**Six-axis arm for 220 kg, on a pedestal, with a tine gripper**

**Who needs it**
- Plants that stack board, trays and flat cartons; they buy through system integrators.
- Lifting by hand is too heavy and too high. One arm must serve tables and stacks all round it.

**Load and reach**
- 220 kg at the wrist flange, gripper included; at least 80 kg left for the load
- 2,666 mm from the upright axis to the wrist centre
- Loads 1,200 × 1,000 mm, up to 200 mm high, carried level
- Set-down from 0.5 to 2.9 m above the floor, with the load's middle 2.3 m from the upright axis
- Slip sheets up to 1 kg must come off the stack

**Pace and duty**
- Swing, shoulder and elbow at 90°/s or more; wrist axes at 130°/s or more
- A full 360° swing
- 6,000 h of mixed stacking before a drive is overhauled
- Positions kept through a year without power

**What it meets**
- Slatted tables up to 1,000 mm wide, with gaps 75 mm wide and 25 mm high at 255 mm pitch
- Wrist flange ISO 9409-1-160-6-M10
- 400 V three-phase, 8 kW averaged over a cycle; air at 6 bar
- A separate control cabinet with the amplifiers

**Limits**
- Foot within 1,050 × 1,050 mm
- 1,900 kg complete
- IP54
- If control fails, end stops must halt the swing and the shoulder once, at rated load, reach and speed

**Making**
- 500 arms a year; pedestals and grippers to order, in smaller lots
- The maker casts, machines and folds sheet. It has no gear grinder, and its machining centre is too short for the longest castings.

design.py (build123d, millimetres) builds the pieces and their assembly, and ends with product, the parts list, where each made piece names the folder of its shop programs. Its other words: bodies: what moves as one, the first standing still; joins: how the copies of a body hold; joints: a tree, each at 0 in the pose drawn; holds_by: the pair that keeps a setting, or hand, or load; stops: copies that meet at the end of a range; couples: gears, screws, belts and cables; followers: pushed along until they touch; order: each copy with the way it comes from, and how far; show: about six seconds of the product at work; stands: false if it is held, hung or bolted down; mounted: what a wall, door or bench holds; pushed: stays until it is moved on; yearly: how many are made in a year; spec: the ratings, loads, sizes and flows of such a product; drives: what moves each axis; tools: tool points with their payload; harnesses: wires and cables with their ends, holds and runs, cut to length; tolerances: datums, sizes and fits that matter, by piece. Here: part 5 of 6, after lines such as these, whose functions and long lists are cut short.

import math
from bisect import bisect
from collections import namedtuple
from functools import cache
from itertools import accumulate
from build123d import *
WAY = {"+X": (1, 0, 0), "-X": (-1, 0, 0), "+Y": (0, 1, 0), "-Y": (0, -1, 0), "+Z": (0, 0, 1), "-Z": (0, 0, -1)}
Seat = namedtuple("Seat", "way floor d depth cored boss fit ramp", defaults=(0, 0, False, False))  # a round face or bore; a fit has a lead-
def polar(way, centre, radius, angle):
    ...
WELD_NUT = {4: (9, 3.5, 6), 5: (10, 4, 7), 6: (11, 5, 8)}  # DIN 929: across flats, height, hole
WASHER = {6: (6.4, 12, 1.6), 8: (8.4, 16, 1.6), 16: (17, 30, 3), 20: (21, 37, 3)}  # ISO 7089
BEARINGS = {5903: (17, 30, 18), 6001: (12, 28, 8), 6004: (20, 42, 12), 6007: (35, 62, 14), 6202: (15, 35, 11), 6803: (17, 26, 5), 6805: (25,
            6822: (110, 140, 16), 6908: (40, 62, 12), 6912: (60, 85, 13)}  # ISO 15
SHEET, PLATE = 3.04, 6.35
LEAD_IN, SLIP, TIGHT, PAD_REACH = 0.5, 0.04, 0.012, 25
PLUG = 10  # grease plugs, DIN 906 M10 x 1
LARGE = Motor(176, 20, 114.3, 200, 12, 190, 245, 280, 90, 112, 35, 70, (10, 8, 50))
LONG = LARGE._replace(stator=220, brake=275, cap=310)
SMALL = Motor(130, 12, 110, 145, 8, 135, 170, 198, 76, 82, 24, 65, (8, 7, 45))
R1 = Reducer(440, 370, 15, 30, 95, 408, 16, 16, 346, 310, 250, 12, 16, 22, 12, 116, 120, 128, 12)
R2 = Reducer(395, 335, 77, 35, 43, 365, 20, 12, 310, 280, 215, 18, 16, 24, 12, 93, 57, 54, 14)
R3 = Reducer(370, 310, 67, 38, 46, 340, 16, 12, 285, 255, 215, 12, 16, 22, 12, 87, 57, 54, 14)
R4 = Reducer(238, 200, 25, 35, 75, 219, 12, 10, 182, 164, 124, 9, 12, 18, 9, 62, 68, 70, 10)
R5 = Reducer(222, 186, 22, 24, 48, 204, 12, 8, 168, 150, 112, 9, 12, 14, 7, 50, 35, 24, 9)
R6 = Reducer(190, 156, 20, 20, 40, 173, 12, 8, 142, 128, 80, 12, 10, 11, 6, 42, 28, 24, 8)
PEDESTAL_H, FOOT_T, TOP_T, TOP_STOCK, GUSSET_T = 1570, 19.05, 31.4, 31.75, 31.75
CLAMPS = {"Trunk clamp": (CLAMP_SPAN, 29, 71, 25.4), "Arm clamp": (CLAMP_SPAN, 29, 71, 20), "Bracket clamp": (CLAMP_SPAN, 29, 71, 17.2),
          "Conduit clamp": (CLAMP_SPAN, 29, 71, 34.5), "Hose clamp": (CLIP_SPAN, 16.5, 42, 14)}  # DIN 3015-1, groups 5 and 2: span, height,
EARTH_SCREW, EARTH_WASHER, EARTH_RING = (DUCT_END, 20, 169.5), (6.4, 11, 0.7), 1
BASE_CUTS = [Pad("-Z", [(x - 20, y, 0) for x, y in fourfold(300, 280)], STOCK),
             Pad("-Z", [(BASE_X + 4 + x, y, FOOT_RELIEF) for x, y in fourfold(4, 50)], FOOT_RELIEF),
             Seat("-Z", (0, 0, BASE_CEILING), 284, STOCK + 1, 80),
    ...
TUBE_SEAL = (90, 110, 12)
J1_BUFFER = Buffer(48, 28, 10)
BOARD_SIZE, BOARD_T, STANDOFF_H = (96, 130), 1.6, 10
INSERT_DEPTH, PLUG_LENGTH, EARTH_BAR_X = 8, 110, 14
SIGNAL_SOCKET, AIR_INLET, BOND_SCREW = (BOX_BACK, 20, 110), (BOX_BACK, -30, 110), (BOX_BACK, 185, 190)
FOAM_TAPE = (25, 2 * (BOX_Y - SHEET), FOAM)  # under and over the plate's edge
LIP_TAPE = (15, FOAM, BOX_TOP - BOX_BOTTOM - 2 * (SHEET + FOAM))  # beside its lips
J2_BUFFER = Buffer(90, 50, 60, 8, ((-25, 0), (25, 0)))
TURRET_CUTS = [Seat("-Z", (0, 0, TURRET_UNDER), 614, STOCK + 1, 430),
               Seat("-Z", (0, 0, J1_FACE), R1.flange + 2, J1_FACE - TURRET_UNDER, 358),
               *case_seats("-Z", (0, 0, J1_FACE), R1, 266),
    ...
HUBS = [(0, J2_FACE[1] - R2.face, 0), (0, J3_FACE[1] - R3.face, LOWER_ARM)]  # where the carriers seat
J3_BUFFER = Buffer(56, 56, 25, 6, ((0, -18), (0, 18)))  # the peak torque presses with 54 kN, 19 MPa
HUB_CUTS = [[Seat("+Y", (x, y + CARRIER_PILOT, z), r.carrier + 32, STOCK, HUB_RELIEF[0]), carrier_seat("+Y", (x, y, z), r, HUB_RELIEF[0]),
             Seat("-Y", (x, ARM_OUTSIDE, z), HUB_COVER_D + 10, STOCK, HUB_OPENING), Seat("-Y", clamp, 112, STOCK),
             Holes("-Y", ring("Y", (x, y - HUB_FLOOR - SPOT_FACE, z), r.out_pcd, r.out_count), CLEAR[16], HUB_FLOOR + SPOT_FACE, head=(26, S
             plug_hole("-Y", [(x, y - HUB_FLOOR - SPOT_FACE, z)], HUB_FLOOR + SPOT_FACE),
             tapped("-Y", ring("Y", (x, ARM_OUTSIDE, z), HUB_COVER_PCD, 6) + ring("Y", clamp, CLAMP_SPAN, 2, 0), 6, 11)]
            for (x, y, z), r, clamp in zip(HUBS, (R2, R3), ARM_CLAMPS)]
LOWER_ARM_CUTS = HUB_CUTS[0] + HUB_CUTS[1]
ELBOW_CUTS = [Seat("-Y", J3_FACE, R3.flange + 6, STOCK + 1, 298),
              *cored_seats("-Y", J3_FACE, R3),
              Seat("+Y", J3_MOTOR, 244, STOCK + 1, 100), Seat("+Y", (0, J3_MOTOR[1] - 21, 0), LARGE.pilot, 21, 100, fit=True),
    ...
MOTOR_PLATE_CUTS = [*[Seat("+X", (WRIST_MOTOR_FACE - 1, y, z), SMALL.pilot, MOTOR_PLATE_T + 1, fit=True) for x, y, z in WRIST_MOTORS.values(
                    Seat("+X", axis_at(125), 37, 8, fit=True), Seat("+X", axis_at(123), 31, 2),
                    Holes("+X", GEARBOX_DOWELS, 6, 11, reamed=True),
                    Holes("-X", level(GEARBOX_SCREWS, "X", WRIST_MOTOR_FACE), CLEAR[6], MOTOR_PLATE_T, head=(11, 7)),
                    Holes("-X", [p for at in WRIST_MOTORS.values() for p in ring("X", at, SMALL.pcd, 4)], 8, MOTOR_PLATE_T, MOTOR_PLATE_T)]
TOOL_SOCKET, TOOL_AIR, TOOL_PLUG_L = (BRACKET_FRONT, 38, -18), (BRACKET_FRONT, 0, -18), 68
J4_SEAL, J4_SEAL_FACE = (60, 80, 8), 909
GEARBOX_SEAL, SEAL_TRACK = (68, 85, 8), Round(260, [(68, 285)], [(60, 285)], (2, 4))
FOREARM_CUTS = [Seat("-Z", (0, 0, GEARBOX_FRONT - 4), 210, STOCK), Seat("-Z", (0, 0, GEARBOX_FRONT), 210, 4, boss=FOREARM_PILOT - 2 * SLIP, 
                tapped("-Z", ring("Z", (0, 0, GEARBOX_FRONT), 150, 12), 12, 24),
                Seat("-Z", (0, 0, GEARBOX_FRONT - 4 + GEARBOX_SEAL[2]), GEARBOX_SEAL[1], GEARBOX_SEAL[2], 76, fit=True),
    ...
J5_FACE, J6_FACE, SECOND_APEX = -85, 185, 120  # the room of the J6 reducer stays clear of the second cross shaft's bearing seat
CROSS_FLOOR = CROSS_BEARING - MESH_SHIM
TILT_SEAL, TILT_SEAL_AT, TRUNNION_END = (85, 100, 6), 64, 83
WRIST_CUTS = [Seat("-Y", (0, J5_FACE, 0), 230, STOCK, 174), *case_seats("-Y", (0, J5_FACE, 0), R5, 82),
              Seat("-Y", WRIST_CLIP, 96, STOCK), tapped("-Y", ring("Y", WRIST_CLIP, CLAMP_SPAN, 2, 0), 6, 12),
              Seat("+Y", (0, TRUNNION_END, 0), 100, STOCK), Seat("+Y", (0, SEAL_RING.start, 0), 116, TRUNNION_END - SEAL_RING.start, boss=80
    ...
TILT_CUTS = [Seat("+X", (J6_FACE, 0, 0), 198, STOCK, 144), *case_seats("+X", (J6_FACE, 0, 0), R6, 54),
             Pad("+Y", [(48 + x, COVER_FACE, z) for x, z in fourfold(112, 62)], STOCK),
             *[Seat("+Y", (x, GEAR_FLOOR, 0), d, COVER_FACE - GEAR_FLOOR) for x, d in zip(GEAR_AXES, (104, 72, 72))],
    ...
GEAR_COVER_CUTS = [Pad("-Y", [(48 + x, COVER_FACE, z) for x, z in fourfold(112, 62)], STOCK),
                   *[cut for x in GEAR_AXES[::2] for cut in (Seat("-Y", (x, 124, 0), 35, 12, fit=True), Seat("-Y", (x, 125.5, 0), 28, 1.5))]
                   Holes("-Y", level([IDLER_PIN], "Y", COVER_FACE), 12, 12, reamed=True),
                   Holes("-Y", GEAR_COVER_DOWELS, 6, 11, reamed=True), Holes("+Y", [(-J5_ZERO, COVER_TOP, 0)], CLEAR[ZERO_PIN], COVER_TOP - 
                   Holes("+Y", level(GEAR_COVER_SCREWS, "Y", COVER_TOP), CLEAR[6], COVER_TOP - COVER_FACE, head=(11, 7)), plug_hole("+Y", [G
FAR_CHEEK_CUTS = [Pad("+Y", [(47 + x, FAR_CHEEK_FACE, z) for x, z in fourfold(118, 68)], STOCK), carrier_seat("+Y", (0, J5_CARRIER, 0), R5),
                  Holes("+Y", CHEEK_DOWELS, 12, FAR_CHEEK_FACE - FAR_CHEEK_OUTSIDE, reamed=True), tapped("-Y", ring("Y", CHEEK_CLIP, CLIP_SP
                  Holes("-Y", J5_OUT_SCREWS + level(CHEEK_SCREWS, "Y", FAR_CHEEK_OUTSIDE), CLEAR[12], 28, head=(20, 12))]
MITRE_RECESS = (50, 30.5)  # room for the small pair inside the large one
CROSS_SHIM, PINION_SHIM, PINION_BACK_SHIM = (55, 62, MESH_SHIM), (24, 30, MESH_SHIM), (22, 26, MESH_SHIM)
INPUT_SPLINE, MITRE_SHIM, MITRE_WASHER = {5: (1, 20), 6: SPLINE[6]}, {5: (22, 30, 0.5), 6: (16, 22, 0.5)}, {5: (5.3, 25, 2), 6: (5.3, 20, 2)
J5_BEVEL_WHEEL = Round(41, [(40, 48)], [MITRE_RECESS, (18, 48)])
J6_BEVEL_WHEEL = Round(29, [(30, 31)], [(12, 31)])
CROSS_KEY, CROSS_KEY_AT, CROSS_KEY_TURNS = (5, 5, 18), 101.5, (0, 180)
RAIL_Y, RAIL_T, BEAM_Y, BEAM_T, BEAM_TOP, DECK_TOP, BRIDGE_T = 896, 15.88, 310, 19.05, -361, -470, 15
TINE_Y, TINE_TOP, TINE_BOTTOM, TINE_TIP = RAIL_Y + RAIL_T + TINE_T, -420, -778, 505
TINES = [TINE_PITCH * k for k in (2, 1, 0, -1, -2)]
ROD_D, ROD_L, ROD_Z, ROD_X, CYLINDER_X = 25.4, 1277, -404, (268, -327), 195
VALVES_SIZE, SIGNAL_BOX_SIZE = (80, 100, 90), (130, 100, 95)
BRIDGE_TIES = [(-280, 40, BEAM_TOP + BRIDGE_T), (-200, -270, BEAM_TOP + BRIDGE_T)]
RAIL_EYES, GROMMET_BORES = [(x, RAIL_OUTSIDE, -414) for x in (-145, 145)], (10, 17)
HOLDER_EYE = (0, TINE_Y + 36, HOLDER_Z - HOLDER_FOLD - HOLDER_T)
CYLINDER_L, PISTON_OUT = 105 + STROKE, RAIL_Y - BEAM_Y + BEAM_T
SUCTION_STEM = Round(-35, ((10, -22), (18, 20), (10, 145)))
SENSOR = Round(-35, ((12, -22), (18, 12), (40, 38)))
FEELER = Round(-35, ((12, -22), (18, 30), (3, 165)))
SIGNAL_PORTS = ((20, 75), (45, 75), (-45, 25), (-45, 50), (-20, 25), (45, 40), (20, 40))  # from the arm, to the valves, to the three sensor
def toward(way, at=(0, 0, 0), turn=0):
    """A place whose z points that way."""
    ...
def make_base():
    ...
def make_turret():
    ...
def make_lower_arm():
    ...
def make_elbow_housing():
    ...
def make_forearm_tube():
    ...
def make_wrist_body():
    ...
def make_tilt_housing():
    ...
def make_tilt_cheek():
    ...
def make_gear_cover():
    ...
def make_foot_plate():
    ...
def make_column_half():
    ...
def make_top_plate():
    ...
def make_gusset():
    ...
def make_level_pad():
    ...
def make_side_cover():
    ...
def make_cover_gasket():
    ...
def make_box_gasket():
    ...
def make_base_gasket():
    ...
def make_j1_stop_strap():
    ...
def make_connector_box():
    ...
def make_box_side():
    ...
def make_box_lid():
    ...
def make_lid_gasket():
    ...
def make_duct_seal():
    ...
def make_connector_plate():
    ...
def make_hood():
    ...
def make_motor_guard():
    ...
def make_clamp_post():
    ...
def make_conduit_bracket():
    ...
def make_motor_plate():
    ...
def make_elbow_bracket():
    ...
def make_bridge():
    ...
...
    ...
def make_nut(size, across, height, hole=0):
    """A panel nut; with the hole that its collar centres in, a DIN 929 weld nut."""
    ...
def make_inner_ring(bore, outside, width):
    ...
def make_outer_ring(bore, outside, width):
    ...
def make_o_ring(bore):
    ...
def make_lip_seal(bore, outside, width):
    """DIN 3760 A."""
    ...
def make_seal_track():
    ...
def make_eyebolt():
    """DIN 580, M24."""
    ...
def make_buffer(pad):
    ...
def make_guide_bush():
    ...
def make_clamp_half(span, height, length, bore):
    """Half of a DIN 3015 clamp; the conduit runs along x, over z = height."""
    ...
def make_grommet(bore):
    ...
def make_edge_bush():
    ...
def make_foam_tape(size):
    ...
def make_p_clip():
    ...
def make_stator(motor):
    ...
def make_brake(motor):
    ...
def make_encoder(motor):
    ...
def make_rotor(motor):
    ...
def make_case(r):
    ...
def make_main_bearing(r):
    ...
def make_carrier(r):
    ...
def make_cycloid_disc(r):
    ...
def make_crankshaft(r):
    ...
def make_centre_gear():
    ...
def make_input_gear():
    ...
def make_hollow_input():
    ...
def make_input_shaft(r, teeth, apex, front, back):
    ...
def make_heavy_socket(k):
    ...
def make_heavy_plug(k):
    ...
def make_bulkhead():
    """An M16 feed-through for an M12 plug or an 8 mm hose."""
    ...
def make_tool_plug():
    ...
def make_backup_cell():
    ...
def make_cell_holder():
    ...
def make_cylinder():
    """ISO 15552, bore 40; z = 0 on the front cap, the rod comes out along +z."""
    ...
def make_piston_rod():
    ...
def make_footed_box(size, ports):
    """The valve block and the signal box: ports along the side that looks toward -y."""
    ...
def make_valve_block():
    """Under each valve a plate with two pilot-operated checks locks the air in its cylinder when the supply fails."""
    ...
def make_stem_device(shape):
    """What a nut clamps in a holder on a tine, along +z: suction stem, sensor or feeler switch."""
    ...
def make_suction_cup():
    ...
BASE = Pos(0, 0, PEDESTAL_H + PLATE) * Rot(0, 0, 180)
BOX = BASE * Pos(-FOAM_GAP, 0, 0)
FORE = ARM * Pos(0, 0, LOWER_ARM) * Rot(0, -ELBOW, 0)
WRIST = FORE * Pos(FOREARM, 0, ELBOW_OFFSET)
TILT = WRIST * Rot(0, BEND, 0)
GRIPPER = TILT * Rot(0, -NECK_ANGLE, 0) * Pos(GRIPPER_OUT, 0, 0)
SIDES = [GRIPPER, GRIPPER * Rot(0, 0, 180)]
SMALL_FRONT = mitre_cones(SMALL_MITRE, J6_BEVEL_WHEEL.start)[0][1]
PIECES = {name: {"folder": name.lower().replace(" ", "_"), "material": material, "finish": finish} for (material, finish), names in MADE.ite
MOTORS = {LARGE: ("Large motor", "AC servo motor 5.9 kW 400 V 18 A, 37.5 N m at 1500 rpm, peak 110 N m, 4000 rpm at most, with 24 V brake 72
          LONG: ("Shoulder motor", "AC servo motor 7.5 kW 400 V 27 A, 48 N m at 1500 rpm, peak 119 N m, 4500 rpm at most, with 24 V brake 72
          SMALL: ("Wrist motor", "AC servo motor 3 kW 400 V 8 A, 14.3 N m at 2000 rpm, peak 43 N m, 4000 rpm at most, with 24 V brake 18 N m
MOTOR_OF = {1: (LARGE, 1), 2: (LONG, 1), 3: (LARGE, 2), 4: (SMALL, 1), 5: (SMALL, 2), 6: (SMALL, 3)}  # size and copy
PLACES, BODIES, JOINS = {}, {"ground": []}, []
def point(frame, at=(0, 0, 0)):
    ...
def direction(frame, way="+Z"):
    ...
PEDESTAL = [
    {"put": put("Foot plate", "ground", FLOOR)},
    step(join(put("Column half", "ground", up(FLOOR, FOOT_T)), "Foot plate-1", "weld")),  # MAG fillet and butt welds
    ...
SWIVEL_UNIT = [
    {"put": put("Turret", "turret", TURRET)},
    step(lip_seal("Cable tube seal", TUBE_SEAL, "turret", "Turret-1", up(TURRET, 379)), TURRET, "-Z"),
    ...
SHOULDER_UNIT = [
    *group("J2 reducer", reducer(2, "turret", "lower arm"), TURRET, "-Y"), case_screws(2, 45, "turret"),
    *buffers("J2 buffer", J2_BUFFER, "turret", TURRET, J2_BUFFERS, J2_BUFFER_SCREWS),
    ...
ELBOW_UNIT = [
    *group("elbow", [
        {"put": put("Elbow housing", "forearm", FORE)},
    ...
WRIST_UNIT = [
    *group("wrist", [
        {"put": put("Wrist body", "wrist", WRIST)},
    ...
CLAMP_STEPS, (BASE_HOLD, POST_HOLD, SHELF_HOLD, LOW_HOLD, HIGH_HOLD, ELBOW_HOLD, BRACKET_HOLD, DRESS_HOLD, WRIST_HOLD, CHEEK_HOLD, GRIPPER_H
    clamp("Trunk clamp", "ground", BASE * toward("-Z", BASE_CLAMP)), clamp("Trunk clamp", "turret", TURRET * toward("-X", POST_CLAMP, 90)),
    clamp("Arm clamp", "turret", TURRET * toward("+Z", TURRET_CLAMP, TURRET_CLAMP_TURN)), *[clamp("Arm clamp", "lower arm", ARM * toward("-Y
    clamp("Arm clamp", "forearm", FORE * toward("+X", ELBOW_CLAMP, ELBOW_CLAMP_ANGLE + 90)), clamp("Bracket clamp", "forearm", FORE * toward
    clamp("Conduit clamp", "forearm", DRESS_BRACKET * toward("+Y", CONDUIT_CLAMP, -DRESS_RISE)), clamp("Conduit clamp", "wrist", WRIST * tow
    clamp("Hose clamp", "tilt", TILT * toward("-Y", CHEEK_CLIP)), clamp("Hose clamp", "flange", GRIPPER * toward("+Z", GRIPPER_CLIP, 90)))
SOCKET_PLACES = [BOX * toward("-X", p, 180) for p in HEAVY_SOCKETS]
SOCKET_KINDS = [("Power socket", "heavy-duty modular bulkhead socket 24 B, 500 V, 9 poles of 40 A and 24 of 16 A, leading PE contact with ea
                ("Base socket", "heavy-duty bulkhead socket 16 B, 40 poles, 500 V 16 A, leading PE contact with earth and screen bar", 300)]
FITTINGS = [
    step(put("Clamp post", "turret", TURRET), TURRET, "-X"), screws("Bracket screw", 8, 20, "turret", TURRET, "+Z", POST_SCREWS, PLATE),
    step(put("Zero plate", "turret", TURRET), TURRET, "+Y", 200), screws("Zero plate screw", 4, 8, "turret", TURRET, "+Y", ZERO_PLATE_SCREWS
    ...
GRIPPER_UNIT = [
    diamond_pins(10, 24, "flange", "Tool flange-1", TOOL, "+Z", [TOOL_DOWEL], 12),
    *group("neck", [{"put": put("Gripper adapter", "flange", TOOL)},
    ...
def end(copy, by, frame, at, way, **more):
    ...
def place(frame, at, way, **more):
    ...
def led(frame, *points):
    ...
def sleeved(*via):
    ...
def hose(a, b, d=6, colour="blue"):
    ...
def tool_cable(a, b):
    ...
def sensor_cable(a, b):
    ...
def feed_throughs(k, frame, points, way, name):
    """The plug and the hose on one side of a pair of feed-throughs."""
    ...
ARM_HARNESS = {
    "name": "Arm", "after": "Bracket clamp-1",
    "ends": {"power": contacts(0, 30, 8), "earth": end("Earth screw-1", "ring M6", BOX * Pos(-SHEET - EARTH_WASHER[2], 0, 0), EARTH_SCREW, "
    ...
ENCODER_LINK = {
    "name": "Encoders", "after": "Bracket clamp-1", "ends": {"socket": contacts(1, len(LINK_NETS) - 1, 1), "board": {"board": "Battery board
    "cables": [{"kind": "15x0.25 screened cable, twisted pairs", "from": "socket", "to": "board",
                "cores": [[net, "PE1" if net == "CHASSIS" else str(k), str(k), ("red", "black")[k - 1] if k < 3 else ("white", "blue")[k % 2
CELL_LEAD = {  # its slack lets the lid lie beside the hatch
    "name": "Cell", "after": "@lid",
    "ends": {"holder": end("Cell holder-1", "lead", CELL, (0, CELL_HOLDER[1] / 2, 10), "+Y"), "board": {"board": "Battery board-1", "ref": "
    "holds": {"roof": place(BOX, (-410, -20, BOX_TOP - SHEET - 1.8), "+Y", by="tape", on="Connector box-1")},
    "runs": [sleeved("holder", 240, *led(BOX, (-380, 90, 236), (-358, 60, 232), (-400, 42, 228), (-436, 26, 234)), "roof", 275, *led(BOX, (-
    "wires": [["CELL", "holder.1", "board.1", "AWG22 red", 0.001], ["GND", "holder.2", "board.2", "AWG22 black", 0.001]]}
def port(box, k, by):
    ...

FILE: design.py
DRESS_PACK = {
    "name": "Dress pack", "after": "Hose clamp-3",
    "ends": {**feed_throughs(1, FORE, [TOOL_SOCKET, TOOL_AIR], "+X", "elbow"),
             "elbow signals": end("Signal feed-through-1", "M12 5", FORE * toward("+X", TOOL_SOCKET), (0, 0, TOOL_PLUG_L), "+Z", drawn="Tool plug-1"), "box": port("Signal box", 0, "M12 5"), "valves": port("Valve block", 0, "fitting")},
    "holds": {"elbow": DRESS_HOLD, "wrist": WRIST_HOLD, "cheek": CHEEK_HOLD, "gripper": GRIPPER_HOLD},
    "runs": [["elbow signals", 590, *led(FORE, (410, 35, 10), (400, 10, 90), (355, -90, 165), (290, -120, 260), (260, -118, 335)), "elbow"],
             ["elbow air", 630, *led(FORE, (415, 5, 0), (400, -10, 85), (350, -100, 165), (286, -124, 260), (256, -122, 335)), "elbow"],
             {"via": ["elbow", 1380, *led(FORE, (400, -230, 460), (690, -350, 600), (960, -330, 660), (1085, -240, 560), (1085, -180, 420)), "wrist"], "cover": "conduit 29"},
             sleeved("wrist", 700, *led(WRIST, (-175, -215, -130), (-150, -320, -20)), *led(TILT, (-70, -260, 0)), "cheek",
                     1330, *led(TILT, (260, -265, 60), (330, -430, 210)), *led(GRIPPER, (-20, -420, -200)), "gripper"),
             ["gripper", 420, *led(GRIPPER, (-35, -30, -300), (-70, 60, -275), (-165, 82, -270)), "box"], ["gripper", 365, *led(GRIPPER, (-20, 0, -290)), "valves"]],
    "cables": [tool_cable("elbow signals", "box"), hose("elbow air", "valves", 8, "red")]}
VALVE_LINK = {"name": "Valves", "ends": {"box": port("Signal box", 1, "M12 5"), "valves": port("Valve block", 1, "M12 5")},
              "runs": [["box", 185, *led(GRIPPER, (-105, 85, -250)), "valves"]], "cables": [{**tool_cable("box", "valves"), "kind": "4x0.34 cable, twisted pairs", "d": 5}]}
CYLINDER_PORTS = [(CYLINDER_X - 42, BEAM_Y - BEAM_T - back, ROD_Z) for back in (15, CYLINDER_L - 15)]
CYLINDER_HOSES = [{"name": f"Cylinder hose {k + 1}", "after": "Signal box-1",
                   "ends": {"valve": port("Valve block", 5 - k, "fitting"), "cylinder": end(f"Jaw cylinder-{k // 2 + 1}", "fitting", SIDES[k // 2], CYLINDER_PORTS[k % 2], "-X")},
                   "runs": [["valve", length, *led(GRIPPER, *way), "cylinder"]], "cables": [hose("valve", "cylinder")]}
                  for k, (length, *way) in enumerate(([375, (30, 120, -315), (60, 105, -370), (70, 160, -404), (95, 255, -404)], [410, (10, 90, -305), (45, -20, -345), (85, -100, -398)],
                                                      [615, (-10, 70, -305), (35, -60, -345), (20, -170, -404), (-70, -265, -404)], [430, (-25, 100, -310), (30, 60, -340), (15, 60, -395), (-80, 115, -404)]))]
CYLINDER_LEADS = [{"name": f"Cylinder lead {k + 1}", "after": "Signal box-1",
                   "ends": {"box": port("Signal box", 5 + k, "M8 4"), "cylinder": end(f"Jaw cylinder-{k + 1}", "M8 4", SIDES[k], (CYLINDER_X - 36, BEAM_Y - BEAM_T - CYLINDER_L / 2, ROD_Z), "-X", keyed="by its label")},
                   "runs": [["box", length, *led(GRIPPER, *way), "cylinder"]],
                   "cables": [{"kind": "4x0.25 cable", "d": 4.7, "from": "box", "to": "cylinder",
                               "cores": [[net, str(n), str(n), colour, 0.02] for n, (net, colour) in enumerate((("+24V", "brown"), (f"SHUT{k + 1}", "white"), ("0V", "blue"), (f"OPEN{k + 1}", "black")), 1)]}]}
                  for k, (length, *way) in enumerate(([380, (-110, 100, -300), (10, 80, -305), (45, 75, -355), (85, 105, -400)], [560, (-120, 85, -295), (0, 30, -300), (50, -40, -345), (0, -105, -400)]))]


def jaw_harness(k, name, arch, leads):
    """Leads from the bridge, in an arch over the stroke, to the tines. Each: its port, its tine and device, its length and way to the bridge's tie."""
    at, (x, y, z), rise = SIDES[k], BRIDGE_TIES[k], 3 + len(leads)
    harness = {"name": name, "ends": {}, "cables": [], "runs": [{"via": ["bridge", arch[0], *led(at, *arch[1:]), "rail"], "cover": "spiral"}],
               "holds": {"bridge": place(GRIPPER, (x, y, z + rise), (1 - k, 1, 0), tie="Bridge-1"), "rail": place(at * Pos(*RAIL_EYES[k]), (0, 2 - RAIL_T / 2, 0), "+Y", by=f"Grommet {GROMMET_BORES[k]}-1")}}
    for (box, number), tine, device, length, way in leads:
        air, x, eye = box == "Valve block", TINES[tine], RAIL_EYES[k][0]
        source, tie, target = f"port {tine}", f"tine {tine}", device.lower()
        harness["ends"] |= {source: port(box, number, "fitting" if air else "M8 4"), target: end(device, "fitting" if air else "M8 4", at * Pos(*HOLDER_EYE), (x, 0, -SENSOR.start), "+Z")}
        harness["holds"][tie] = place(at, (x, TINE_Y + 3, -540), "+Z", tie=f"Tine-{5 * k + tine + 1}")
        harness["runs"] += [[source, length, *led(GRIPPER, *way), "bridge"],
                            ["rail", abs(x - eye) + 130, *led(at, (0.4 * x + 0.6 * eye, TINE_Y + 40, -425), (0.9 * x + 0.1 * eye, TINE_Y + 22, -470)), tie, 180 if air else 150, target]]
        harness["cables"].append(hose(source, target, colour="white") if air else sensor_cable(source, target))
    return harness


JAW_HARNESSES = [jaw_harness(0, "Left jaw", (1160, (-335, 15, -325), (-380, 80, -310), (-340, 300, -285), (-230, 600, -290)),
                             [(("Signal box", 2 + n), tine, f"Sensor-{n + 1}", 125 + 15 * n, []) for n, tine in enumerate((1, 3))]),
                 jaw_harness(1, "Right jaw", (745, (150, 560, -200)),
                             [(("Valve block", 6 + n), tine, f"Suction stem-{n + 1}", 510 + 12 * n, [(-45, 0, -335), (-130, -130, -335)]) for n, tine in enumerate((0, 1, 3, 4))]
                             + [(("Signal box", 4), 2, "Feeler switch-1", 445, [(-265, 0, -338)])])]


def cabinet_lead(name, plug, cable, y, out, foot, length=2195):
    """A lead that hangs from the back of the base to the floor, and goes on to the cabinet."""
    floor = cable["d"] / 2 + 1 - PEDESTAL_H - PLATE
    return {"name": name, "ends": {"robot": plug, "cabinet": {"by": "open", "at": point(BASE, (foot - 500, y, floor)), "out": direction(BASE, "+X")}},
            "runs": [["robot", length, *led(BASE, (out + 45, y, 90), (out, y, -60), ((out + foot) / 2, y, -700), (foot, y, floor + 260), (foot - 200, y, floor + 10)), "cabinet"]],
            "cables": [{**cable, "from": "robot", "to": "cabinet"}]}


OUTER_ENDS = list(feed_throughs(2, BOX, [SIGNAL_SOCKET, AIR_INLET], "-X", "").values())

HOOD_PLUGS = [end(kind[0] + "-1", "heavy-duty 40", at, (0, 0, PLUG_LENGTH), "+Z", drawn=plug, amps=amps, keyed="by its size")
              for kind, at, plug, amps in zip(SOCKET_KINDS, SOCKET_PLACES, ("Power plug-1", "Cabinet plug-1"), (40, 16))]
CABINET_LEADS = [cabinet_lead("Power lead", HOOD_PLUGS[0], {"kind": "screened motor cable", "d": 28, "amps": 27}, 100, -730, -620),
                 cabinet_lead("Encoder lead", HOOD_PLUGS[1], {"kind": "screened encoder cable", "d": 18, "amps": 0.6}, -130, -740, -760),
                 cabinet_lead("Signal lead", OUTER_ENDS[0], tool_cable("", ""), 20, -680, -700),
                 cabinet_lead("Air lead", OUTER_ENDS[1], hose("", "", 8, "red"), -30, -760, -950, 2330)]
HARNESSES = [ARM_HARNESS, ENCODER_LINK, CELL_LEAD, DRESS_PACK, VALVE_LINK, *CYLINDER_HOSES, *CYLINDER_LEADS, *JAW_HARNESSES, *CABINET_LEADS]


if __name__ == "__main__":
    assembly = Compound(children=[
        PLACES["Foot plate"][0] * make_foot_plate(),  # Foot plate-1
        *[at * make_column_half() for at in PLACES["Column half"]],  # Column half
        *[at * make_gusset() for at in PLACES["Gusset"]],  # Gusset
        PLACES["Top plate"][0] * make_top_plate(),  # Top plate-1
        PLACES["Dowel 16"][0] * make_dowel(16, 40),  # Dowel 16-1
        PLACES["Diamond pin 16"][0] * make_diamond_pin(16, 40),  # Diamond pin 16-1
        PLACES["Base gasket"][0] * make_base_gasket(),  # Base gasket-1
        *[at * make_level_pad() for at in PLACES["Level pad"]],  # Level pad
        PLACES["Turret"][0] * make_turret(),  # Turret-1
        PLACES["Cable tube seal"][0] * make_lip_seal(*TUBE_SEAL),  # Cable tube seal-1
        PLACES["J1 reducer case"][0] * make_case(R1),  # J1 reducer case-1
        *[at * make_main_bearing(R1) for at in PLACES["J1 reducer main bearing"]],  # J1 reducer main bearing
        PLACES["J1 reducer seal"][0] * make_lip_seal(R1.carrier, R1.bore, R1.seal),  # J1 reducer seal-1
        PLACES["J1 reducer carrier"][0] * make_carrier(R1),  # J1 reducer carrier-1
        *[at * make_cycloid_disc(R1) for at in PLACES["J1 reducer disc"]],  # J1 reducer disc
        *[at * make_crankshaft(R1) for at in PLACES["J1 reducer crank"]],  # J1 reducer crank
        PLACES["O ring 366"][0] * make_o_ring(365.5),  # O ring 366-1
        PLACES["O ring 222"][0] * make_o_ring(222),  # O ring 222-1
        PLACES["J1 reducer centre bearing"][0] * make_ring(110.1, 140, 16),  # J1 reducer centre bearing-1
        PLACES["J1 reducer centre gear"][0] * make_centre_gear(),  # J1 reducer centre gear-1
        PLACES["J1 wheel"][0] * make_j1_wheel(),  # J1 wheel-1
        *[at * make_cap_screw(8, 25) for at in PLACES["J1 wheel screw, thread lock"]],  # J1 wheel screw, thread lock
        PLACES["Bearing 6822 inner"][0] * make_inner_ring(*BEARINGS[6822]),  # Bearing 6822 inner-1
        PLACES["Bearing 6822 outer"][0] * make_outer_ring(*BEARINGS[6822]),  # Bearing 6822 outer-1
        *[at * make_cap_screw(16, 60) for at in PLACES["J1 case screw"]],  # J1 case screw
        PLACES["J1 stop dog"][0] * make_j1_stop_dog(),  # J1 stop dog-1
        PLACES["Base"][0] * make_base(),  # Base-1
        *[at * make_eyebolt() for at in PLACES["Eyebolt"]],  # Eyebolt
        *[at * make_cap_screw(12, 16) for at in PLACES["Boss screw"]],  # Boss screw
        PLACES["J1 stop block"][0] * make_j1_stop_block(),  # J1 stop block-1
        PLACES["J1 stop slider"][0] * make_j1_stop_slider(),  # J1 stop slider-1
        *[at * make_j1_stop_end() for at in PLACES["J1 stop end"]],  # J1 stop end
        *[at * make_buffer(J1_BUFFER) for at in PLACES["J1 buffer"]],  # J1 buffer
        *[at * make_j1_stop_strap() for at in PLACES["J1 stop strap"]],  # J1 stop strap
        *[at * make_cap_screw(16, 30) for at in PLACES["Strap screw"]],  # Strap screw
        *[at * make_cap_screw(12, 25) for at in PLACES["J1 stop screw"]],  # J1 stop screw
        *[at * make_dowel(16 + TIGHT, 32) for at in PLACES["J1 stop dowel"]],  # J1 stop dowel
        *[at * make_dowel(12 + TIGHT, 40) for at in PLACES["Shear pin"]],  # Shear pin
        *[at * make_cap_screw(16, 60) for at in PLACES["Carrier screw"]],  # Carrier screw
        *[at * make_set_screw(PLUG, 10) for at in PLACES["Grease plug"]],  # Grease plug
        PLACES["Cable tube"][0] * make_cable_tube(),  # Cable tube-1
        PLACES["O ring 86"][0] * make_o_ring(85.5),  # O ring 86-1
        *[at * make_cap_screw(5, 16) for at in PLACES["Cable tube screw"]],  # Cable tube screw
        PLACES["J1 pinion"][0] * make_j1_pinion(),  # J1 pinion-1
        *[at * make_stator(LARGE) for at in PLACES["Large motor stator"]],  # Large motor stator
        *[at * make_brake(LARGE) for at in PLACES["Large motor brake"]],  # Large motor brake
        *[at * make_encoder(LARGE) for at in PLACES["Large motor encoder"]],  # Large motor encoder
        *[at * make_rotor(LARGE) for at in PLACES["Large motor rotor"]],  # Large motor rotor
        *[at * make_key(*LARGE.key) for at in PLACES["Large motor key"]],  # Large motor key
        *[at * make_o_ring(120) for at in PLACES["O ring 120"]],  # O ring 120
        *[at * make_large_end_washer() for at in PLACES["Large end washer"]],  # Large end washer
        *[at * make_cap_screw(8, 20) for at in PLACES["Shaft end screw, thread lock"]],  # Shaft end screw, thread lock
        *[at * make_cap_screw(12, 40) for at in PLACES["Large motor screw"]],  # Large motor screw
        PLACES["J2 reducer case"][0] * make_case(R2),  # J2 reducer case-1
        *[at * make_main_bearing(R2) for at in PLACES["J2 reducer main bearing"]],  # J2 reducer main bearing
        PLACES["J2 reducer seal"][0] * make_lip_seal(R2.carrier, R2.bore, R2.seal),  # J2 reducer seal-1
        PLACES["J2 reducer carrier"][0] * make_carrier(R2),  # J2 reducer carrier-1
        *[at * make_cycloid_disc(R2) for at in PLACES["J2 reducer disc"]],  # J2 reducer disc
        *[at * make_crankshaft(R2) for at in PLACES["J2 reducer crank"]],  # J2 reducer crank
        PLACES["O ring 330"][0] * make_o_ring(330.5),  # O ring 330-1
        *[at * make_o_ring(187) for at in PLACES["O ring 187"]],  # O ring 187
        *[at * make_cap_screw(12, 45) for at in PLACES["J2 case screw"]],  # J2 case screw
        *[at * make_buffer(J2_BUFFER) for at in PLACES["J2 buffer"]],  # J2 buffer
        *[at * make_cap_screw(8, 16) for at in PLACES["J2 buffer screw"]],  # J2 buffer screw
        PLACES["Lower arm"][0] * make_lower_arm(),  # Lower arm-1
        *[at * make_hub_cover() for at in PLACES["Hub cover"]],  # Hub cover
        *[at * make_cap_screw(6, 12) for at in PLACES["Cover screw"]],  # Cover screw
        PLACES["Turret cover"][0] * make_turret_cover(),  # Turret cover-1
        PLACES["Name plate"][0] * make_name_plate(),  # Name plate-1
        PLACES["J2 reducer input gear"][0] * make_input_gear(),  # J2 reducer input gear-1
        PLACES["Shoulder motor stator"][0] * make_stator(LONG),  # Shoulder motor stator-1
        PLACES["Shoulder motor brake"][0] * make_brake(LONG),  # Shoulder motor brake-1
        PLACES["Shoulder motor encoder"][0] * make_encoder(LONG),  # Shoulder motor encoder-1
        PLACES["Shoulder motor rotor"][0] * make_rotor(LONG),  # Shoulder motor rotor-1
        PLACES["Shoulder motor key"][0] * make_key(*LONG.key),  # Shoulder motor key-1
        *[at * make_cap_screw(12, 40) for at in PLACES["Shoulder motor screw"]],  # Shoulder motor screw
        PLACES["J3 stop dowel"][0] * make_dowel(12 + TIGHT, 32),  # J3 stop dowel-1
        PLACES["Diamond pin 12"][0] * make_diamond_pin(12, 32),  # Diamond pin 12-1
        PLACES["J3 stop block"][0] * make_j3_stop_block(),  # J3 stop block-1
        *[at * make_cap_screw(16, 75) for at in PLACES["J3 stop screw"]],  # J3 stop screw
        *[at * make_buffer(J3_BUFFER) for at in PLACES["J3 buffer"]],  # J3 buffer
        *[at * make_cap_screw(6, 12) for at in PLACES["J3 buffer screw"]],  # J3 buffer screw
        PLACES["Elbow housing"][0] * make_elbow_housing(),  # Elbow housing-1
        PLACES["Forearm tube"][0] * make_forearm_tube(),  # Forearm tube-1
        PLACES["Gearbox seal"][0] * make_lip_seal(*GEARBOX_SEAL),  # Gearbox seal-1
        *[at * make_cap_screw(12, 50) for at in PLACES["Forearm screw"]],  # Forearm screw
        PLACES["J4 shaft"][0] * make_j4_shaft(),  # J4 shaft-1
        PLACES["Seal track"][0] * make_seal_track(),  # Seal track-1
        PLACES["Bearing 6912 inner"][0] * make_inner_ring(*BEARINGS[6912]),  # Bearing 6912 inner-1
        PLACES["Bearing 6912 outer"][0] * make_outer_ring(*BEARINGS[6912]),  # Bearing 6912 outer-1
        PLACES["J4 wheel"][0] * make_j4_wheel(),  # J4 wheel-1
        PLACES["J4 shaft seal"][0] * make_lip_seal(*J4_SEAL),  # J4 shaft seal-1
        PLACES["J5 shaft"][0] * make_j5_shaft(),  # J5 shaft-1
        *[at * make_inner_ring(*BEARINGS[6908]) for at in PLACES["Bearing 6908 inner"]],  # Bearing 6908 inner
        *[at * make_outer_ring(*BEARINGS[6908]) for at in PLACES["Bearing 6908 outer"]],  # Bearing 6908 outer
        PLACES["J5 wheel"][0] * make_j5_wheel(),  # J5 wheel-1
        PLACES["J6 shaft"][0] * make_j6_shaft(),  # J6 shaft-1
        PLACES["Bearing 6004 inner"][0] * make_inner_ring(*BEARINGS[6004]),  # Bearing 6004 inner-1
        PLACES["Bearing 6004 outer"][0] * make_outer_ring(*BEARINGS[6004]),  # Bearing 6004 outer-1
        PLACES["J6 wheel"][0] * make_j6_wheel(),  # J6 wheel-1
        PLACES["Bearing 6805 inner"][0] * make_inner_ring(*BEARINGS[6805]),  # Bearing 6805 inner-1
        PLACES["Bearing 6805 outer"][0] * make_outer_ring(*BEARINGS[6805]),  # Bearing 6805 outer-1
        PLACES["Gearbox shim"][0] * make_ring(30, 37, 1),  # Gearbox shim-1
        PLACES["Dowel 6"][0] * make_dowel(6, 20),  # Dowel 6-1
        *[at * make_diamond_pin(6, 20) for at in PLACES["Diamond pin 6"]],  # Diamond pin 6
        PLACES["Motor plate"][0] * make_motor_plate(),  # Motor plate-1
        *[at * make_cap_screw(6, 25) for at in PLACES["Gearbox screw"]],  # Gearbox screw
        PLACES["J3 reducer case"][0] * make_case(R3),  # J3 reducer case-1
        *[at * make_main_bearing(R3) for at in PLACES["J3 reducer main bearing"]],  # J3 reducer main bearing
        PLACES["J3 reducer seal"][0] * make_lip_seal(R3.carrier, R3.bore, R3.seal),  # J3 reducer seal-1
        PLACES["J3 reducer carrier"][0] * make_carrier(R3),  # J3 reducer carrier-1
        *[at * make_cycloid_disc(R3) for at in PLACES["J3 reducer disc"]],  # J3 reducer disc
        *[at * make_crankshaft(R3) for at in PLACES["J3 reducer crank"]],  # J3 reducer crank
        PLACES["O ring 306"][0] * make_o_ring(305.5),  # O ring 306-1
        *[at * make_cap_screw(12, 45) for at in PLACES["J3 case screw"]],  # J3 case screw
        PLACES["Wrist body"][0] * make_wrist_body(),  # Wrist body-1
        PLACES["Seal ring"][0] * make_seal_ring(),  # Seal ring-1
        PLACES["Cartridge shim"][0] * make_cartridge_shim(),  # Cartridge shim-1
        PLACES["J5 bevel pinion"][0] * make_j5_bevel_pinion(),  # J5 bevel pinion-1
        PLACES["Pinion spacer"][0] * make_pinion_spacer(),  # Pinion spacer-1
        PLACES["Bearing cartridge"][0] * make_bearing_cartridge(),  # Bearing cartridge-1
        PLACES["Tab washer"][0] * make_tab_washer(),  # Tab washer-1
        PLACES["Lock nut"][0] * make_lock_nut(),  # Lock nut-1
        PLACES["Pinion shim"][0] * make_ring(*PINION_SHIM),  # Pinion shim-1
        PLACES["Pinion back shim"][0] * make_ring(*PINION_BACK_SHIM),  # Pinion back shim-1
        PLACES["J6 bevel pinion"][0] * make_j6_bevel_pinion(),  # J6 bevel pinion-1
        PLACES["Bearing 5903 inner"][0] * make_inner_ring(*BEARINGS[5903]),  # Bearing 5903 inner-1
        PLACES["Bearing 5903 outer"][0] * make_outer_ring(*BEARINGS[5903]),  # Bearing 5903 outer-1
        PLACES["Bearing 6803 inner"][0] * make_inner_ring(*BEARINGS[6803]),  # Bearing 6803 inner-1
        PLACES["Bearing 6803 outer"][0] * make_outer_ring(*BEARINGS[6803]),  # Bearing 6803 outer-1
        PLACES["Circlip"][0] * make_circlip(),  # Circlip-1
        PLACES["J6 sleeve"][0] * make_j6_sleeve(),  # J6 sleeve-1
        PLACES["J5 sleeve"][0] * make_j5_sleeve(),  # J5 sleeve-1
        *[at * make_cap_screw(5, 16) for at in PLACES["Cartridge screw"]],  # Cartridge screw
        *[at * make_ring(*CROSS_SHIM) for at in PLACES["Cross shaft shim"]],  # Cross shaft shim
        *[at * make_cross_shaft() for at in PLACES["Cross shaft"]],  # Cross shaft
        *[at * make_inner_ring(*BEARINGS[6007]) for at in PLACES["Bearing 6007 inner"]],  # Bearing 6007 inner
        *[at * make_outer_ring(*BEARINGS[6007]) for at in PLACES["Bearing 6007 outer"]],  # Bearing 6007 outer
        PLACES["J5 reducer input shaft"][0] * make_input_shaft(R5, INPUT_SPLINE[5], -J5_FACE, MITRE_RECESS[1], J5_BEVEL_WHEEL.outside[-1][1]),  # J5 reducer input shaft-1
        PLACES["J5 reducer case"][0] * make_case(R5),  # J5 reducer case-1
        *[at * make_main_bearing(R5) for at in PLACES["J5 reducer main bearing"]],  # J5 reducer main bearing
        PLACES["J5 reducer seal"][0] * make_lip_seal(R5.carrier, R5.bore, R5.seal),  # J5 reducer seal-1
        PLACES["J5 reducer carrier"][0] * make_carrier(R5),  # J5 reducer carrier-1
        *[at * make_cycloid_disc(R5) for at in PLACES["J5 reducer disc"]],  # J5 reducer disc
        *[at * make_crankshaft(R5) for at in PLACES["J5 reducer crank"]],  # J5 reducer crank
        PLACES["O ring 182"][0] * make_o_ring(181.5),  # O ring 182-1
        PLACES["O ring 88"][0] * make_o_ring(88),  # O ring 88-1
        PLACES["J5 mitre shim"][0] * make_ring(*MITRE_SHIM[5]),  # J5 mitre shim-1
        PLACES["J6 mitre shim"][0] * make_ring(*MITRE_SHIM[6]),  # J6 mitre shim-1
        PLACES["J5 bevel wheel"][0] * make_j5_bevel_wheel(),  # J5 bevel wheel-1
        PLACES["J5 mitre washer"][0] * make_ring(*MITRE_WASHER[5]),  # J5 mitre washer-1
        PLACES["J6 mitre washer"][0] * make_ring(*MITRE_WASHER[6]),  # J6 mitre washer-1
        *[at * make_cap_screw(5, 12) for at in PLACES["Mitre screw, thread lock"]],  # Mitre screw, thread lock
        *[at * make_cap_screw(8, 30) for at in PLACES["J5 case screw"]],  # J5 case screw
        PLACES["Tilt housing"][0] * make_tilt_housing(),  # Tilt housing-1
        PLACES["Tilt seal"][0] * make_lip_seal(*TILT_SEAL),  # Tilt seal-1
        PLACES["Bearing 6816 inner"][0] * make_inner_ring(*BEARINGS[6816]),  # Bearing 6816 inner-1
        PLACES["Bearing 6816 outer"][0] * make_outer_ring(*BEARINGS[6816]),  # Bearing 6816 outer-1
        PLACES["Tilt cheek"][0] * make_tilt_cheek(),  # Tilt cheek-1
        *[at * make_cap_screw(12, 30) for at in PLACES["J5 carrier screw"]],  # J5 carrier screw
        *[at * make_cap_screw(12, 35) for at in PLACES["Cheek screw"]],  # Cheek screw
        *[at * make_key(*CROSS_KEY) for at in PLACES["Transfer key"]],  # Transfer key
        *[at * make_transfer_gear() for at in PLACES["Transfer gear"]],  # Transfer gear
        PLACES["Dowel 12"][0] * make_dowel(12, 50),  # Dowel 12-1
        *[at * make_ring(12, 17, 2) for at in PLACES["Idler shim"]],  # Idler shim
        PLACES["Idler gear"][0] * make_idler_gear(),  # Idler gear-1
        *[at * make_inner_ring(*BEARINGS[6001]) for at in PLACES["Bearing 6001 inner"]],  # Bearing 6001 inner
        *[at * make_outer_ring(*BEARINGS[6001]) for at in PLACES["Bearing 6001 outer"]],  # Bearing 6001 outer
        *[at * make_ring(15, 21, 1) for at in PLACES["Cover shim"]],  # Cover shim
        *[at * make_inner_ring(*BEARINGS[6202]) for at in PLACES["Bearing 6202 inner"]],  # Bearing 6202 inner
        *[at * make_outer_ring(*BEARINGS[6202]) for at in PLACES["Bearing 6202 outer"]],  # Bearing 6202 outer
        PLACES["Gear cover"][0] * make_gear_cover(),  # Gear cover-1
        PLACES["J6 reducer input shaft"][0] * make_input_shaft(R6, INPUT_SPLINE[6], J6_FACE - SECOND_APEX, SMALL_FRONT, J6_BEVEL_WHEEL.outside[-1][1]),  # J6 reducer input shaft-1
        PLACES["J6 reducer case"][0] * make_case(R6),  # J6 reducer case-1
        *[at * make_main_bearing(R6) for at in PLACES["J6 reducer main bearing"]],  # J6 reducer main bearing
        PLACES["J6 reducer seal"][0] * make_lip_seal(R6.carrier, R6.bore, R6.seal),  # J6 reducer seal-1
        PLACES["J6 reducer carrier"][0] * make_carrier(R6),  # J6 reducer carrier-1
        *[at * make_cycloid_disc(R6) for at in PLACES["J6 reducer disc"]],  # J6 reducer disc
        *[at * make_crankshaft(R6) for at in PLACES["J6 reducer crank"]],  # J6 reducer crank
        PLACES["O ring 152"][0] * make_o_ring(151.5),  # O ring 152-1
        PLACES["O ring 58"][0] * make_o_ring(58),  # O ring 58-1
        PLACES["J6 bevel wheel"][0] * make_j6_bevel_wheel(),  # J6 bevel wheel-1
        *[at * make_cap_screw(8, 25) for at in PLACES["J6 case screw"]],  # J6 case screw
        PLACES["Diamond pin 8"][0] * make_diamond_pin(8, 16),  # Diamond pin 8-1
        PLACES["Tool flange"][0] * make_tool_flange(),  # Tool flange-1
        *[at * make_cap_screw(10, 20) for at in PLACES["Flange screw"]],  # Flange screw
        PLACES["J4 reducer case"][0] * make_case(R4),  # J4 reducer case-1
        *[at * make_main_bearing(R4) for at in PLACES["J4 reducer main bearing"]],  # J4 reducer main bearing
        PLACES["J4 reducer seal"][0] * make_lip_seal(R4.carrier, R4.bore, R4.seal),  # J4 reducer seal-1
        PLACES["J4 reducer carrier"][0] * make_carrier(R4),  # J4 reducer carrier-1
        *[at * make_cycloid_disc(R4) for at in PLACES["J4 reducer disc"]],  # J4 reducer disc
        *[at * make_crankshaft(R4) for at in PLACES["J4 reducer crank"]],  # J4 reducer crank
        PLACES["O ring 196"][0] * make_o_ring(195.5),  # O ring 196-1
        PLACES["O ring 149"][0] * make_o_ring(149),  # O ring 149-1
        PLACES["J4 reducer input gear"][0] * make_hollow_input(),  # J4 reducer input gear-1
        *[at * make_cap_screw(12, 120) for at in PLACES["J4 carrier screw"]],  # J4 carrier screw
        *[at * make_cap_screw(10, 45) for at in PLACES["J4 case screw"]],  # J4 case screw
        PLACES["J4 pinion"][0] * make_j4_pinion(),  # J4 pinion-1
        *[at * make_stator(SMALL) for at in PLACES["Wrist motor stator"]],  # Wrist motor stator
        *[at * make_brake(SMALL) for at in PLACES["Wrist motor brake"]],  # Wrist motor brake
        *[at * make_encoder(SMALL) for at in PLACES["Wrist motor encoder"]],  # Wrist motor encoder
        *[at * make_rotor(SMALL) for at in PLACES["Wrist motor rotor"]],  # Wrist motor rotor
        *[at * make_key(*SMALL.key) for at in PLACES["Wrist motor key"]],  # Wrist motor key
        *[at * make_o_ring(116) for at in PLACES["O ring 116"]],  # O ring 116
        *[at * make_small_end_washer() for at in PLACES["Small end washer"]],  # Small end washer
        *[at * make_cap_screw(8, 30) for at in PLACES["Wrist motor screw"]],  # Wrist motor screw
        PLACES["J5 pinion"][0] * make_j5_pinion(),  # J5 pinion-1
        PLACES["J6 pinion"][0] * make_j6_pinion(),  # J6 pinion-1
        PLACES["J3 reducer input gear"][0] * make_input_gear(),  # J3 reducer input gear-1
        *[at * make_clamp_half(*CLAMPS["Trunk clamp"]) for at in PLACES["Trunk clamp"]],  # Trunk clamp
        *[at * make_cap_screw(6, 60) for at in PLACES["Clamp screw"]],  # Clamp screw
        *[at * make_clamp_half(*CLAMPS["Arm clamp"]) for at in PLACES["Arm clamp"]],  # Arm clamp
        *[at * make_clamp_half(*CLAMPS["Bracket clamp"]) for at in PLACES["Bracket clamp"]],  # Bracket clamp
        *[at * make_clamp_half(*CLAMPS["Conduit clamp"]) for at in PLACES["Conduit clamp"]],  # Conduit clamp
        *[at * make_clamp_half(*CLAMPS["Hose clamp"]) for at in PLACES["Hose clamp"]],  # Hose clamp
        *[at * make_cap_screw(6, 35) for at in PLACES["Hose clamp screw"]],  # Hose clamp screw
        PLACES["Clamp post"][0] * make_clamp_post(),  # Clamp post-1
        PLACES["Zero plate"][0] * make_zero_plate(),  # Zero plate-1
        *[at * make_cap_screw(4, 8) for at in PLACES["Zero plate screw"]],  # Zero plate screw
        *[at * make_cap_screw(8, 20) for at in PLACES["Bracket screw"]],  # Bracket screw
        PLACES["Motor guard"][0] * make_motor_guard(),  # Motor guard-1
        *[at * make_p_clip() for at in PLACES["P clip"]],  # P clip
        *[at * make_cap_screw(8, 16) for at in PLACES["Sheet screw"]],  # Sheet screw
        PLACES["Elbow bracket"][0] * make_elbow_bracket(),  # Elbow bracket-1
        *[at * make_nut(6, *WELD_NUT[6]) for at in PLACES["Weld nut M6"]],  # Weld nut M6
        *[at * make_bulkhead() for at in PLACES["Signal feed-through"]],  # Signal feed-through
        *[at * make_bulkhead() for at in PLACES["Air feed-through"]],  # Air feed-through
        *[at * make_nut(16, 19, 4) for at in PLACES["Panel nut"]],  # Panel nut
        PLACES["Conduit bracket"][0] * make_conduit_bracket(),  # Conduit bracket-1
        *[at * make_cap_screw(6, 16) for at in PLACES["Conduit bracket screw"]],  # Conduit bracket screw
        PLACES["Box gasket"][0] * make_box_gasket(),  # Box gasket-1
        *[at * make_ring(*WASHER[8]) for at in PLACES["Gasket washer M8"]],  # Gasket washer M8
        *[at * make_ring(*WASHER[6]) for at in PLACES["Gasket washer M6"]],  # Gasket washer M6
        PLACES["Connector box"][0] * make_connector_box(),  # Connector box-1
        *[at * make_box_side() for at in PLACES["Box side"]],  # Box side
        *[at * make_ring(3, 4.2, STANDOFF_H) for at in PLACES["Standoff"]],  # Standoff
        *[at * make_foam_tape(FOAM_TAPE) for at in PLACES["Foam tape"]],  # Foam tape
        *[at * make_foam_tape(LIP_TAPE) for at in PLACES["Lip tape"]],  # Lip tape
        PLACES["Battery board"][0] * make_battery_board(),  # Battery board-1
        *[at * make_cap_screw(3, 8) for at in PLACES["Board screw"]],  # Board screw
        *[at * make_ring(*EARTH_WASHER) for at in PLACES["Earth lock washer"]],  # Earth lock washer
        PLACES["Earth screw"][0] * make_cap_screw(6, 16),  # Earth screw-1
        PLACES["Duct seal"][0] * make_duct_seal(),  # Duct seal-1
        *[at * make_edge_bush() for at in PLACES["Edge bush"]],  # Edge bush
        PLACES["Connector plate"][0] * make_connector_plate(),  # Connector plate-1
        PLACES["Hood"][0] * make_hood(),  # Hood-1
        *[at * make_nut(4, *WELD_NUT[4]) for at in PLACES["Weld nut M4"]],  # Weld nut M4
        *[at * make_nut(5, *WELD_NUT[5]) for at in PLACES["Weld nut M5"]],  # Weld nut M5
        PLACES["Bond screw"][0] * make_cap_screw(6, 10),  # Bond screw-1
        PLACES["Power socket"][0] * make_heavy_socket(0),  # Power socket-1
        PLACES["Base socket"][0] * make_heavy_socket(1),  # Base socket-1
        *[at * make_cap_screw(4, 12) for at in PLACES["Socket screw"]],  # Socket screw
        *[at * make_cap_screw(5, 12) for at in PLACES["Plate screw"]],  # Plate screw
        *[at * make_cover_gasket() for at in PLACES["Cover gasket"]],  # Cover gasket
        *[at * make_side_cover() for at in PLACES["Side cover"]],  # Side cover
        PLACES["Lid gasket"][0] * make_lid_gasket(),  # Lid gasket-1
        PLACES["Box lid"][0] * make_box_lid(),  # Box lid-1
        PLACES["Cell holder"][0] * make_cell_holder(),  # Cell holder-1
        PLACES["Backup cell"][0] * make_backup_cell(),  # Backup cell-1
        *[at * make_ring(*WASHER[20]) for at in PLACES["Base washer"]],  # Base washer
        *[at * make_cap_screw(20, 80) for at in PLACES["Base screw"]],  # Base screw
        PLACES["Power plug"][0] * make_heavy_plug(0),  # Power plug-1
        PLACES["Cabinet plug"][0] * make_heavy_plug(1),  # Cabinet plug-1
        *[at * make_cap_screw(5, 20) for at in PLACES["Locking screw"]],  # Locking screw
        PLACES["Diamond pin 10"][0] * make_diamond_pin(10, 24),  # Diamond pin 10-1
        PLACES["Gripper adapter"][0] * make_gripper_adapter(),  # Gripper adapter-1
        PLACES["Gripper neck"][0] * make_gripper_neck(),  # Gripper neck-1
        PLACES["Bridge"][0] * make_bridge(),  # Bridge-1
        *[at * make_adapter_bush() for at in PLACES["Adapter bush"]],  # Adapter bush
        *[at * make_cap_screw(10, 45) for at in PLACES["Tool screw"]],  # Tool screw
        *[at * make_beam() for at in PLACES["Beam"]],  # Beam
        *[at * make_guide_bush() for at in PLACES["Guide bush"]],  # Guide bush
        *[at * make_cylinder() for at in PLACES["Jaw cylinder"]],  # Jaw cylinder
        *[at * make_piston_rod() for at in PLACES["Jaw piston rod"]],  # Jaw piston rod
        *[at * make_cap_screw(6, 30) for at in PLACES["Cylinder screw"]],  # Cylinder screw
        *[at * make_cap_screw(8, 30) for at in PLACES["Frame screw"]],  # Frame screw
        *[at * make_dowel(8, 30) for at in PLACES["Dowel 8"]],  # Dowel 8
        PLACES["Pointer"][0] * make_pointer(),  # Pointer-1
        PLACES["End plate"][0] * make_end_plate(),  # End plate-1
        *[at * make_cap_screw(8, 25) for at in PLACES["End plate screw"]],  # End plate screw
        *[at * make_outrigger_rod() for at in PLACES["Outrigger rod"]],  # Outrigger rod
        *[at * make_set_screw(8, 16) for at in PLACES["Set screw"]],  # Set screw
        *[at * make_side_block() for at in PLACES["Side block"]],  # Side block
        *[at * make_side_plate() for at in PLACES["Side plate"]],  # Side plate
        *[at * make_cap_screw(8, 25) for at in PLACES["Side plate screw"]],  # Side plate screw
        PLACES["Valve block"][0] * make_valve_block(),  # Valve block-1
        PLACES["Signal box"][0] * make_footed_box(SIGNAL_BOX_SIZE, SIGNAL_PORTS),  # Signal box-1
        *[at * make_cap_screw(6, 16) for at in PLACES["Deck screw"]],  # Deck screw

        PLACES["Deck"][0] * make_deck(),  # Deck-1
        PLACES["Deck stop"][0] * make_deck_stop(),  # Deck stop-1
        *[at * make_guide_rod() for at in PLACES["Guide rod"]],  # Guide rod
        *[at * make_ring(*WASHER[16]) for at in PLACES["Rod washer"]],  # Rod washer
        *[at * make_rail() for at in PLACES["Rail"]],  # Rail
        PLACES["Grommet 10"][0] * make_grommet(GROMMET_BORES[0]),  # Grommet 10-1
        *[at * make_cap_screw(16, 50) for at in PLACES["Rod screw"]],  # Rod screw
        *[at * make_tine() for at in PLACES["Tine"]],  # Tine
        *[at * make_cap_screw(8, 20) for at in PLACES["Tine screw"]],  # Tine screw
        *[at * make_holder() for at in PLACES["Holder"]],  # Holder
        *[at * make_cap_screw(5, 12) for at in PLACES["Holder screw"]],  # Holder screw
        *[at * make_stem_device(SENSOR) for at in PLACES["Sensor"]],  # Sensor
        *[at * make_nut(18, 24, 4) for at in PLACES["Stem nut"]],  # Stem nut
        PLACES["Grommet 17"][0] * make_grommet(GROMMET_BORES[1]),  # Grommet 17-1
        *[at * make_stem_device(SUCTION_STEM) for at in PLACES["Suction stem"]],  # Suction stem
        *[at * make_suction_cup() for at in PLACES["Suction cup"]],  # Suction cup
        PLACES["Feeler switch"][0] * make_stem_device(FEELER),  # Feeler switch-1
        PLACES["Tool plug"][0] * make_tool_plug(),  # Tool plug-1
    ])


def hinge(name, on, moves, place, way="+Z", travel=None):
    return {"name": name, "type": "hinge", "on": on, "moves": moves, "at": point(place), "axis": direction(place, way), **({"range": travel} if travel else {})}


def couple(follows, drive, ratio, follower, driver, **more):
    return {"follows": follows, "drive": drive, "ratio": ratio, "between": [follower, driver], **more}


def drive(j, rated, peak, speed, **more):
    size, k = MOTOR_OF[j]
    name = MOTORS[size][0]
    return {"joint": f"J{j}", "by": [f"{name} stator-{k}", f"{name} rotor-{k}"], "rated": rated, "peak": peak, "speed": speed, "brake": True, **more}


def drawing(cuts, faces=(), floors=()):
    """Pilots and bearing seats are H7, and placed for the gears' backlash (the forearm tube sets no mesh); faces: those that are ground; floors: those that carry a mitre gear."""
    bores = [{"at": [round(c + w * cut.depth / 2, 2) for c, w in zip(cut.floor, WAY[cut.way])], "d": cut.d, "size": "H7", "position": 0.1 if cuts is FOREARM_CUTS else 0.05, "ra": 1.6}
             for cut in cuts if isinstance(cut, Seat) and cut.fit and not cut.boss]
    return {"general": "ISO 2768-mK", "features": bores + [{"at": list(at), "place": band} for points, band in ((faces, 0.02), (floors, 0.1)) for at in points]}


HOUSINGS = {"Base": BASE_CUTS, "Turret": TURRET_CUTS, "Lower arm": LOWER_ARM_CUTS, "Elbow housing": ELBOW_CUTS, "Motor plate": MOTOR_PLATE_CUTS, "Forearm tube": FOREARM_CUTS,
            "Wrist body": WRIST_CUTS, "Tilt housing": TILT_CUTS, "Tilt cheek": FAR_CHEEK_CUTS, "Gear cover": GEAR_COVER_CUTS}
GROUND_FACES = {"Lower arm": [polar("Y", hub, 122, 0) for hub in HUBS]}
SEAT_FLOORS = {"Wrist body": [(0, CROSS_FLOOR, 29)], "Tilt housing": [(SECOND_APEX, CROSS_FLOOR, 29)]}
product = {
    "name": "Six-axis industrial robot arm for 220 kg, on a pedestal, with a tine gripper",
    "yearly": 500,  # of the arm; pedestals and grippers are built to order, in smaller lots
    "pieces": PIECES,
    "bodies": BODIES,
    "joins": JOINS,
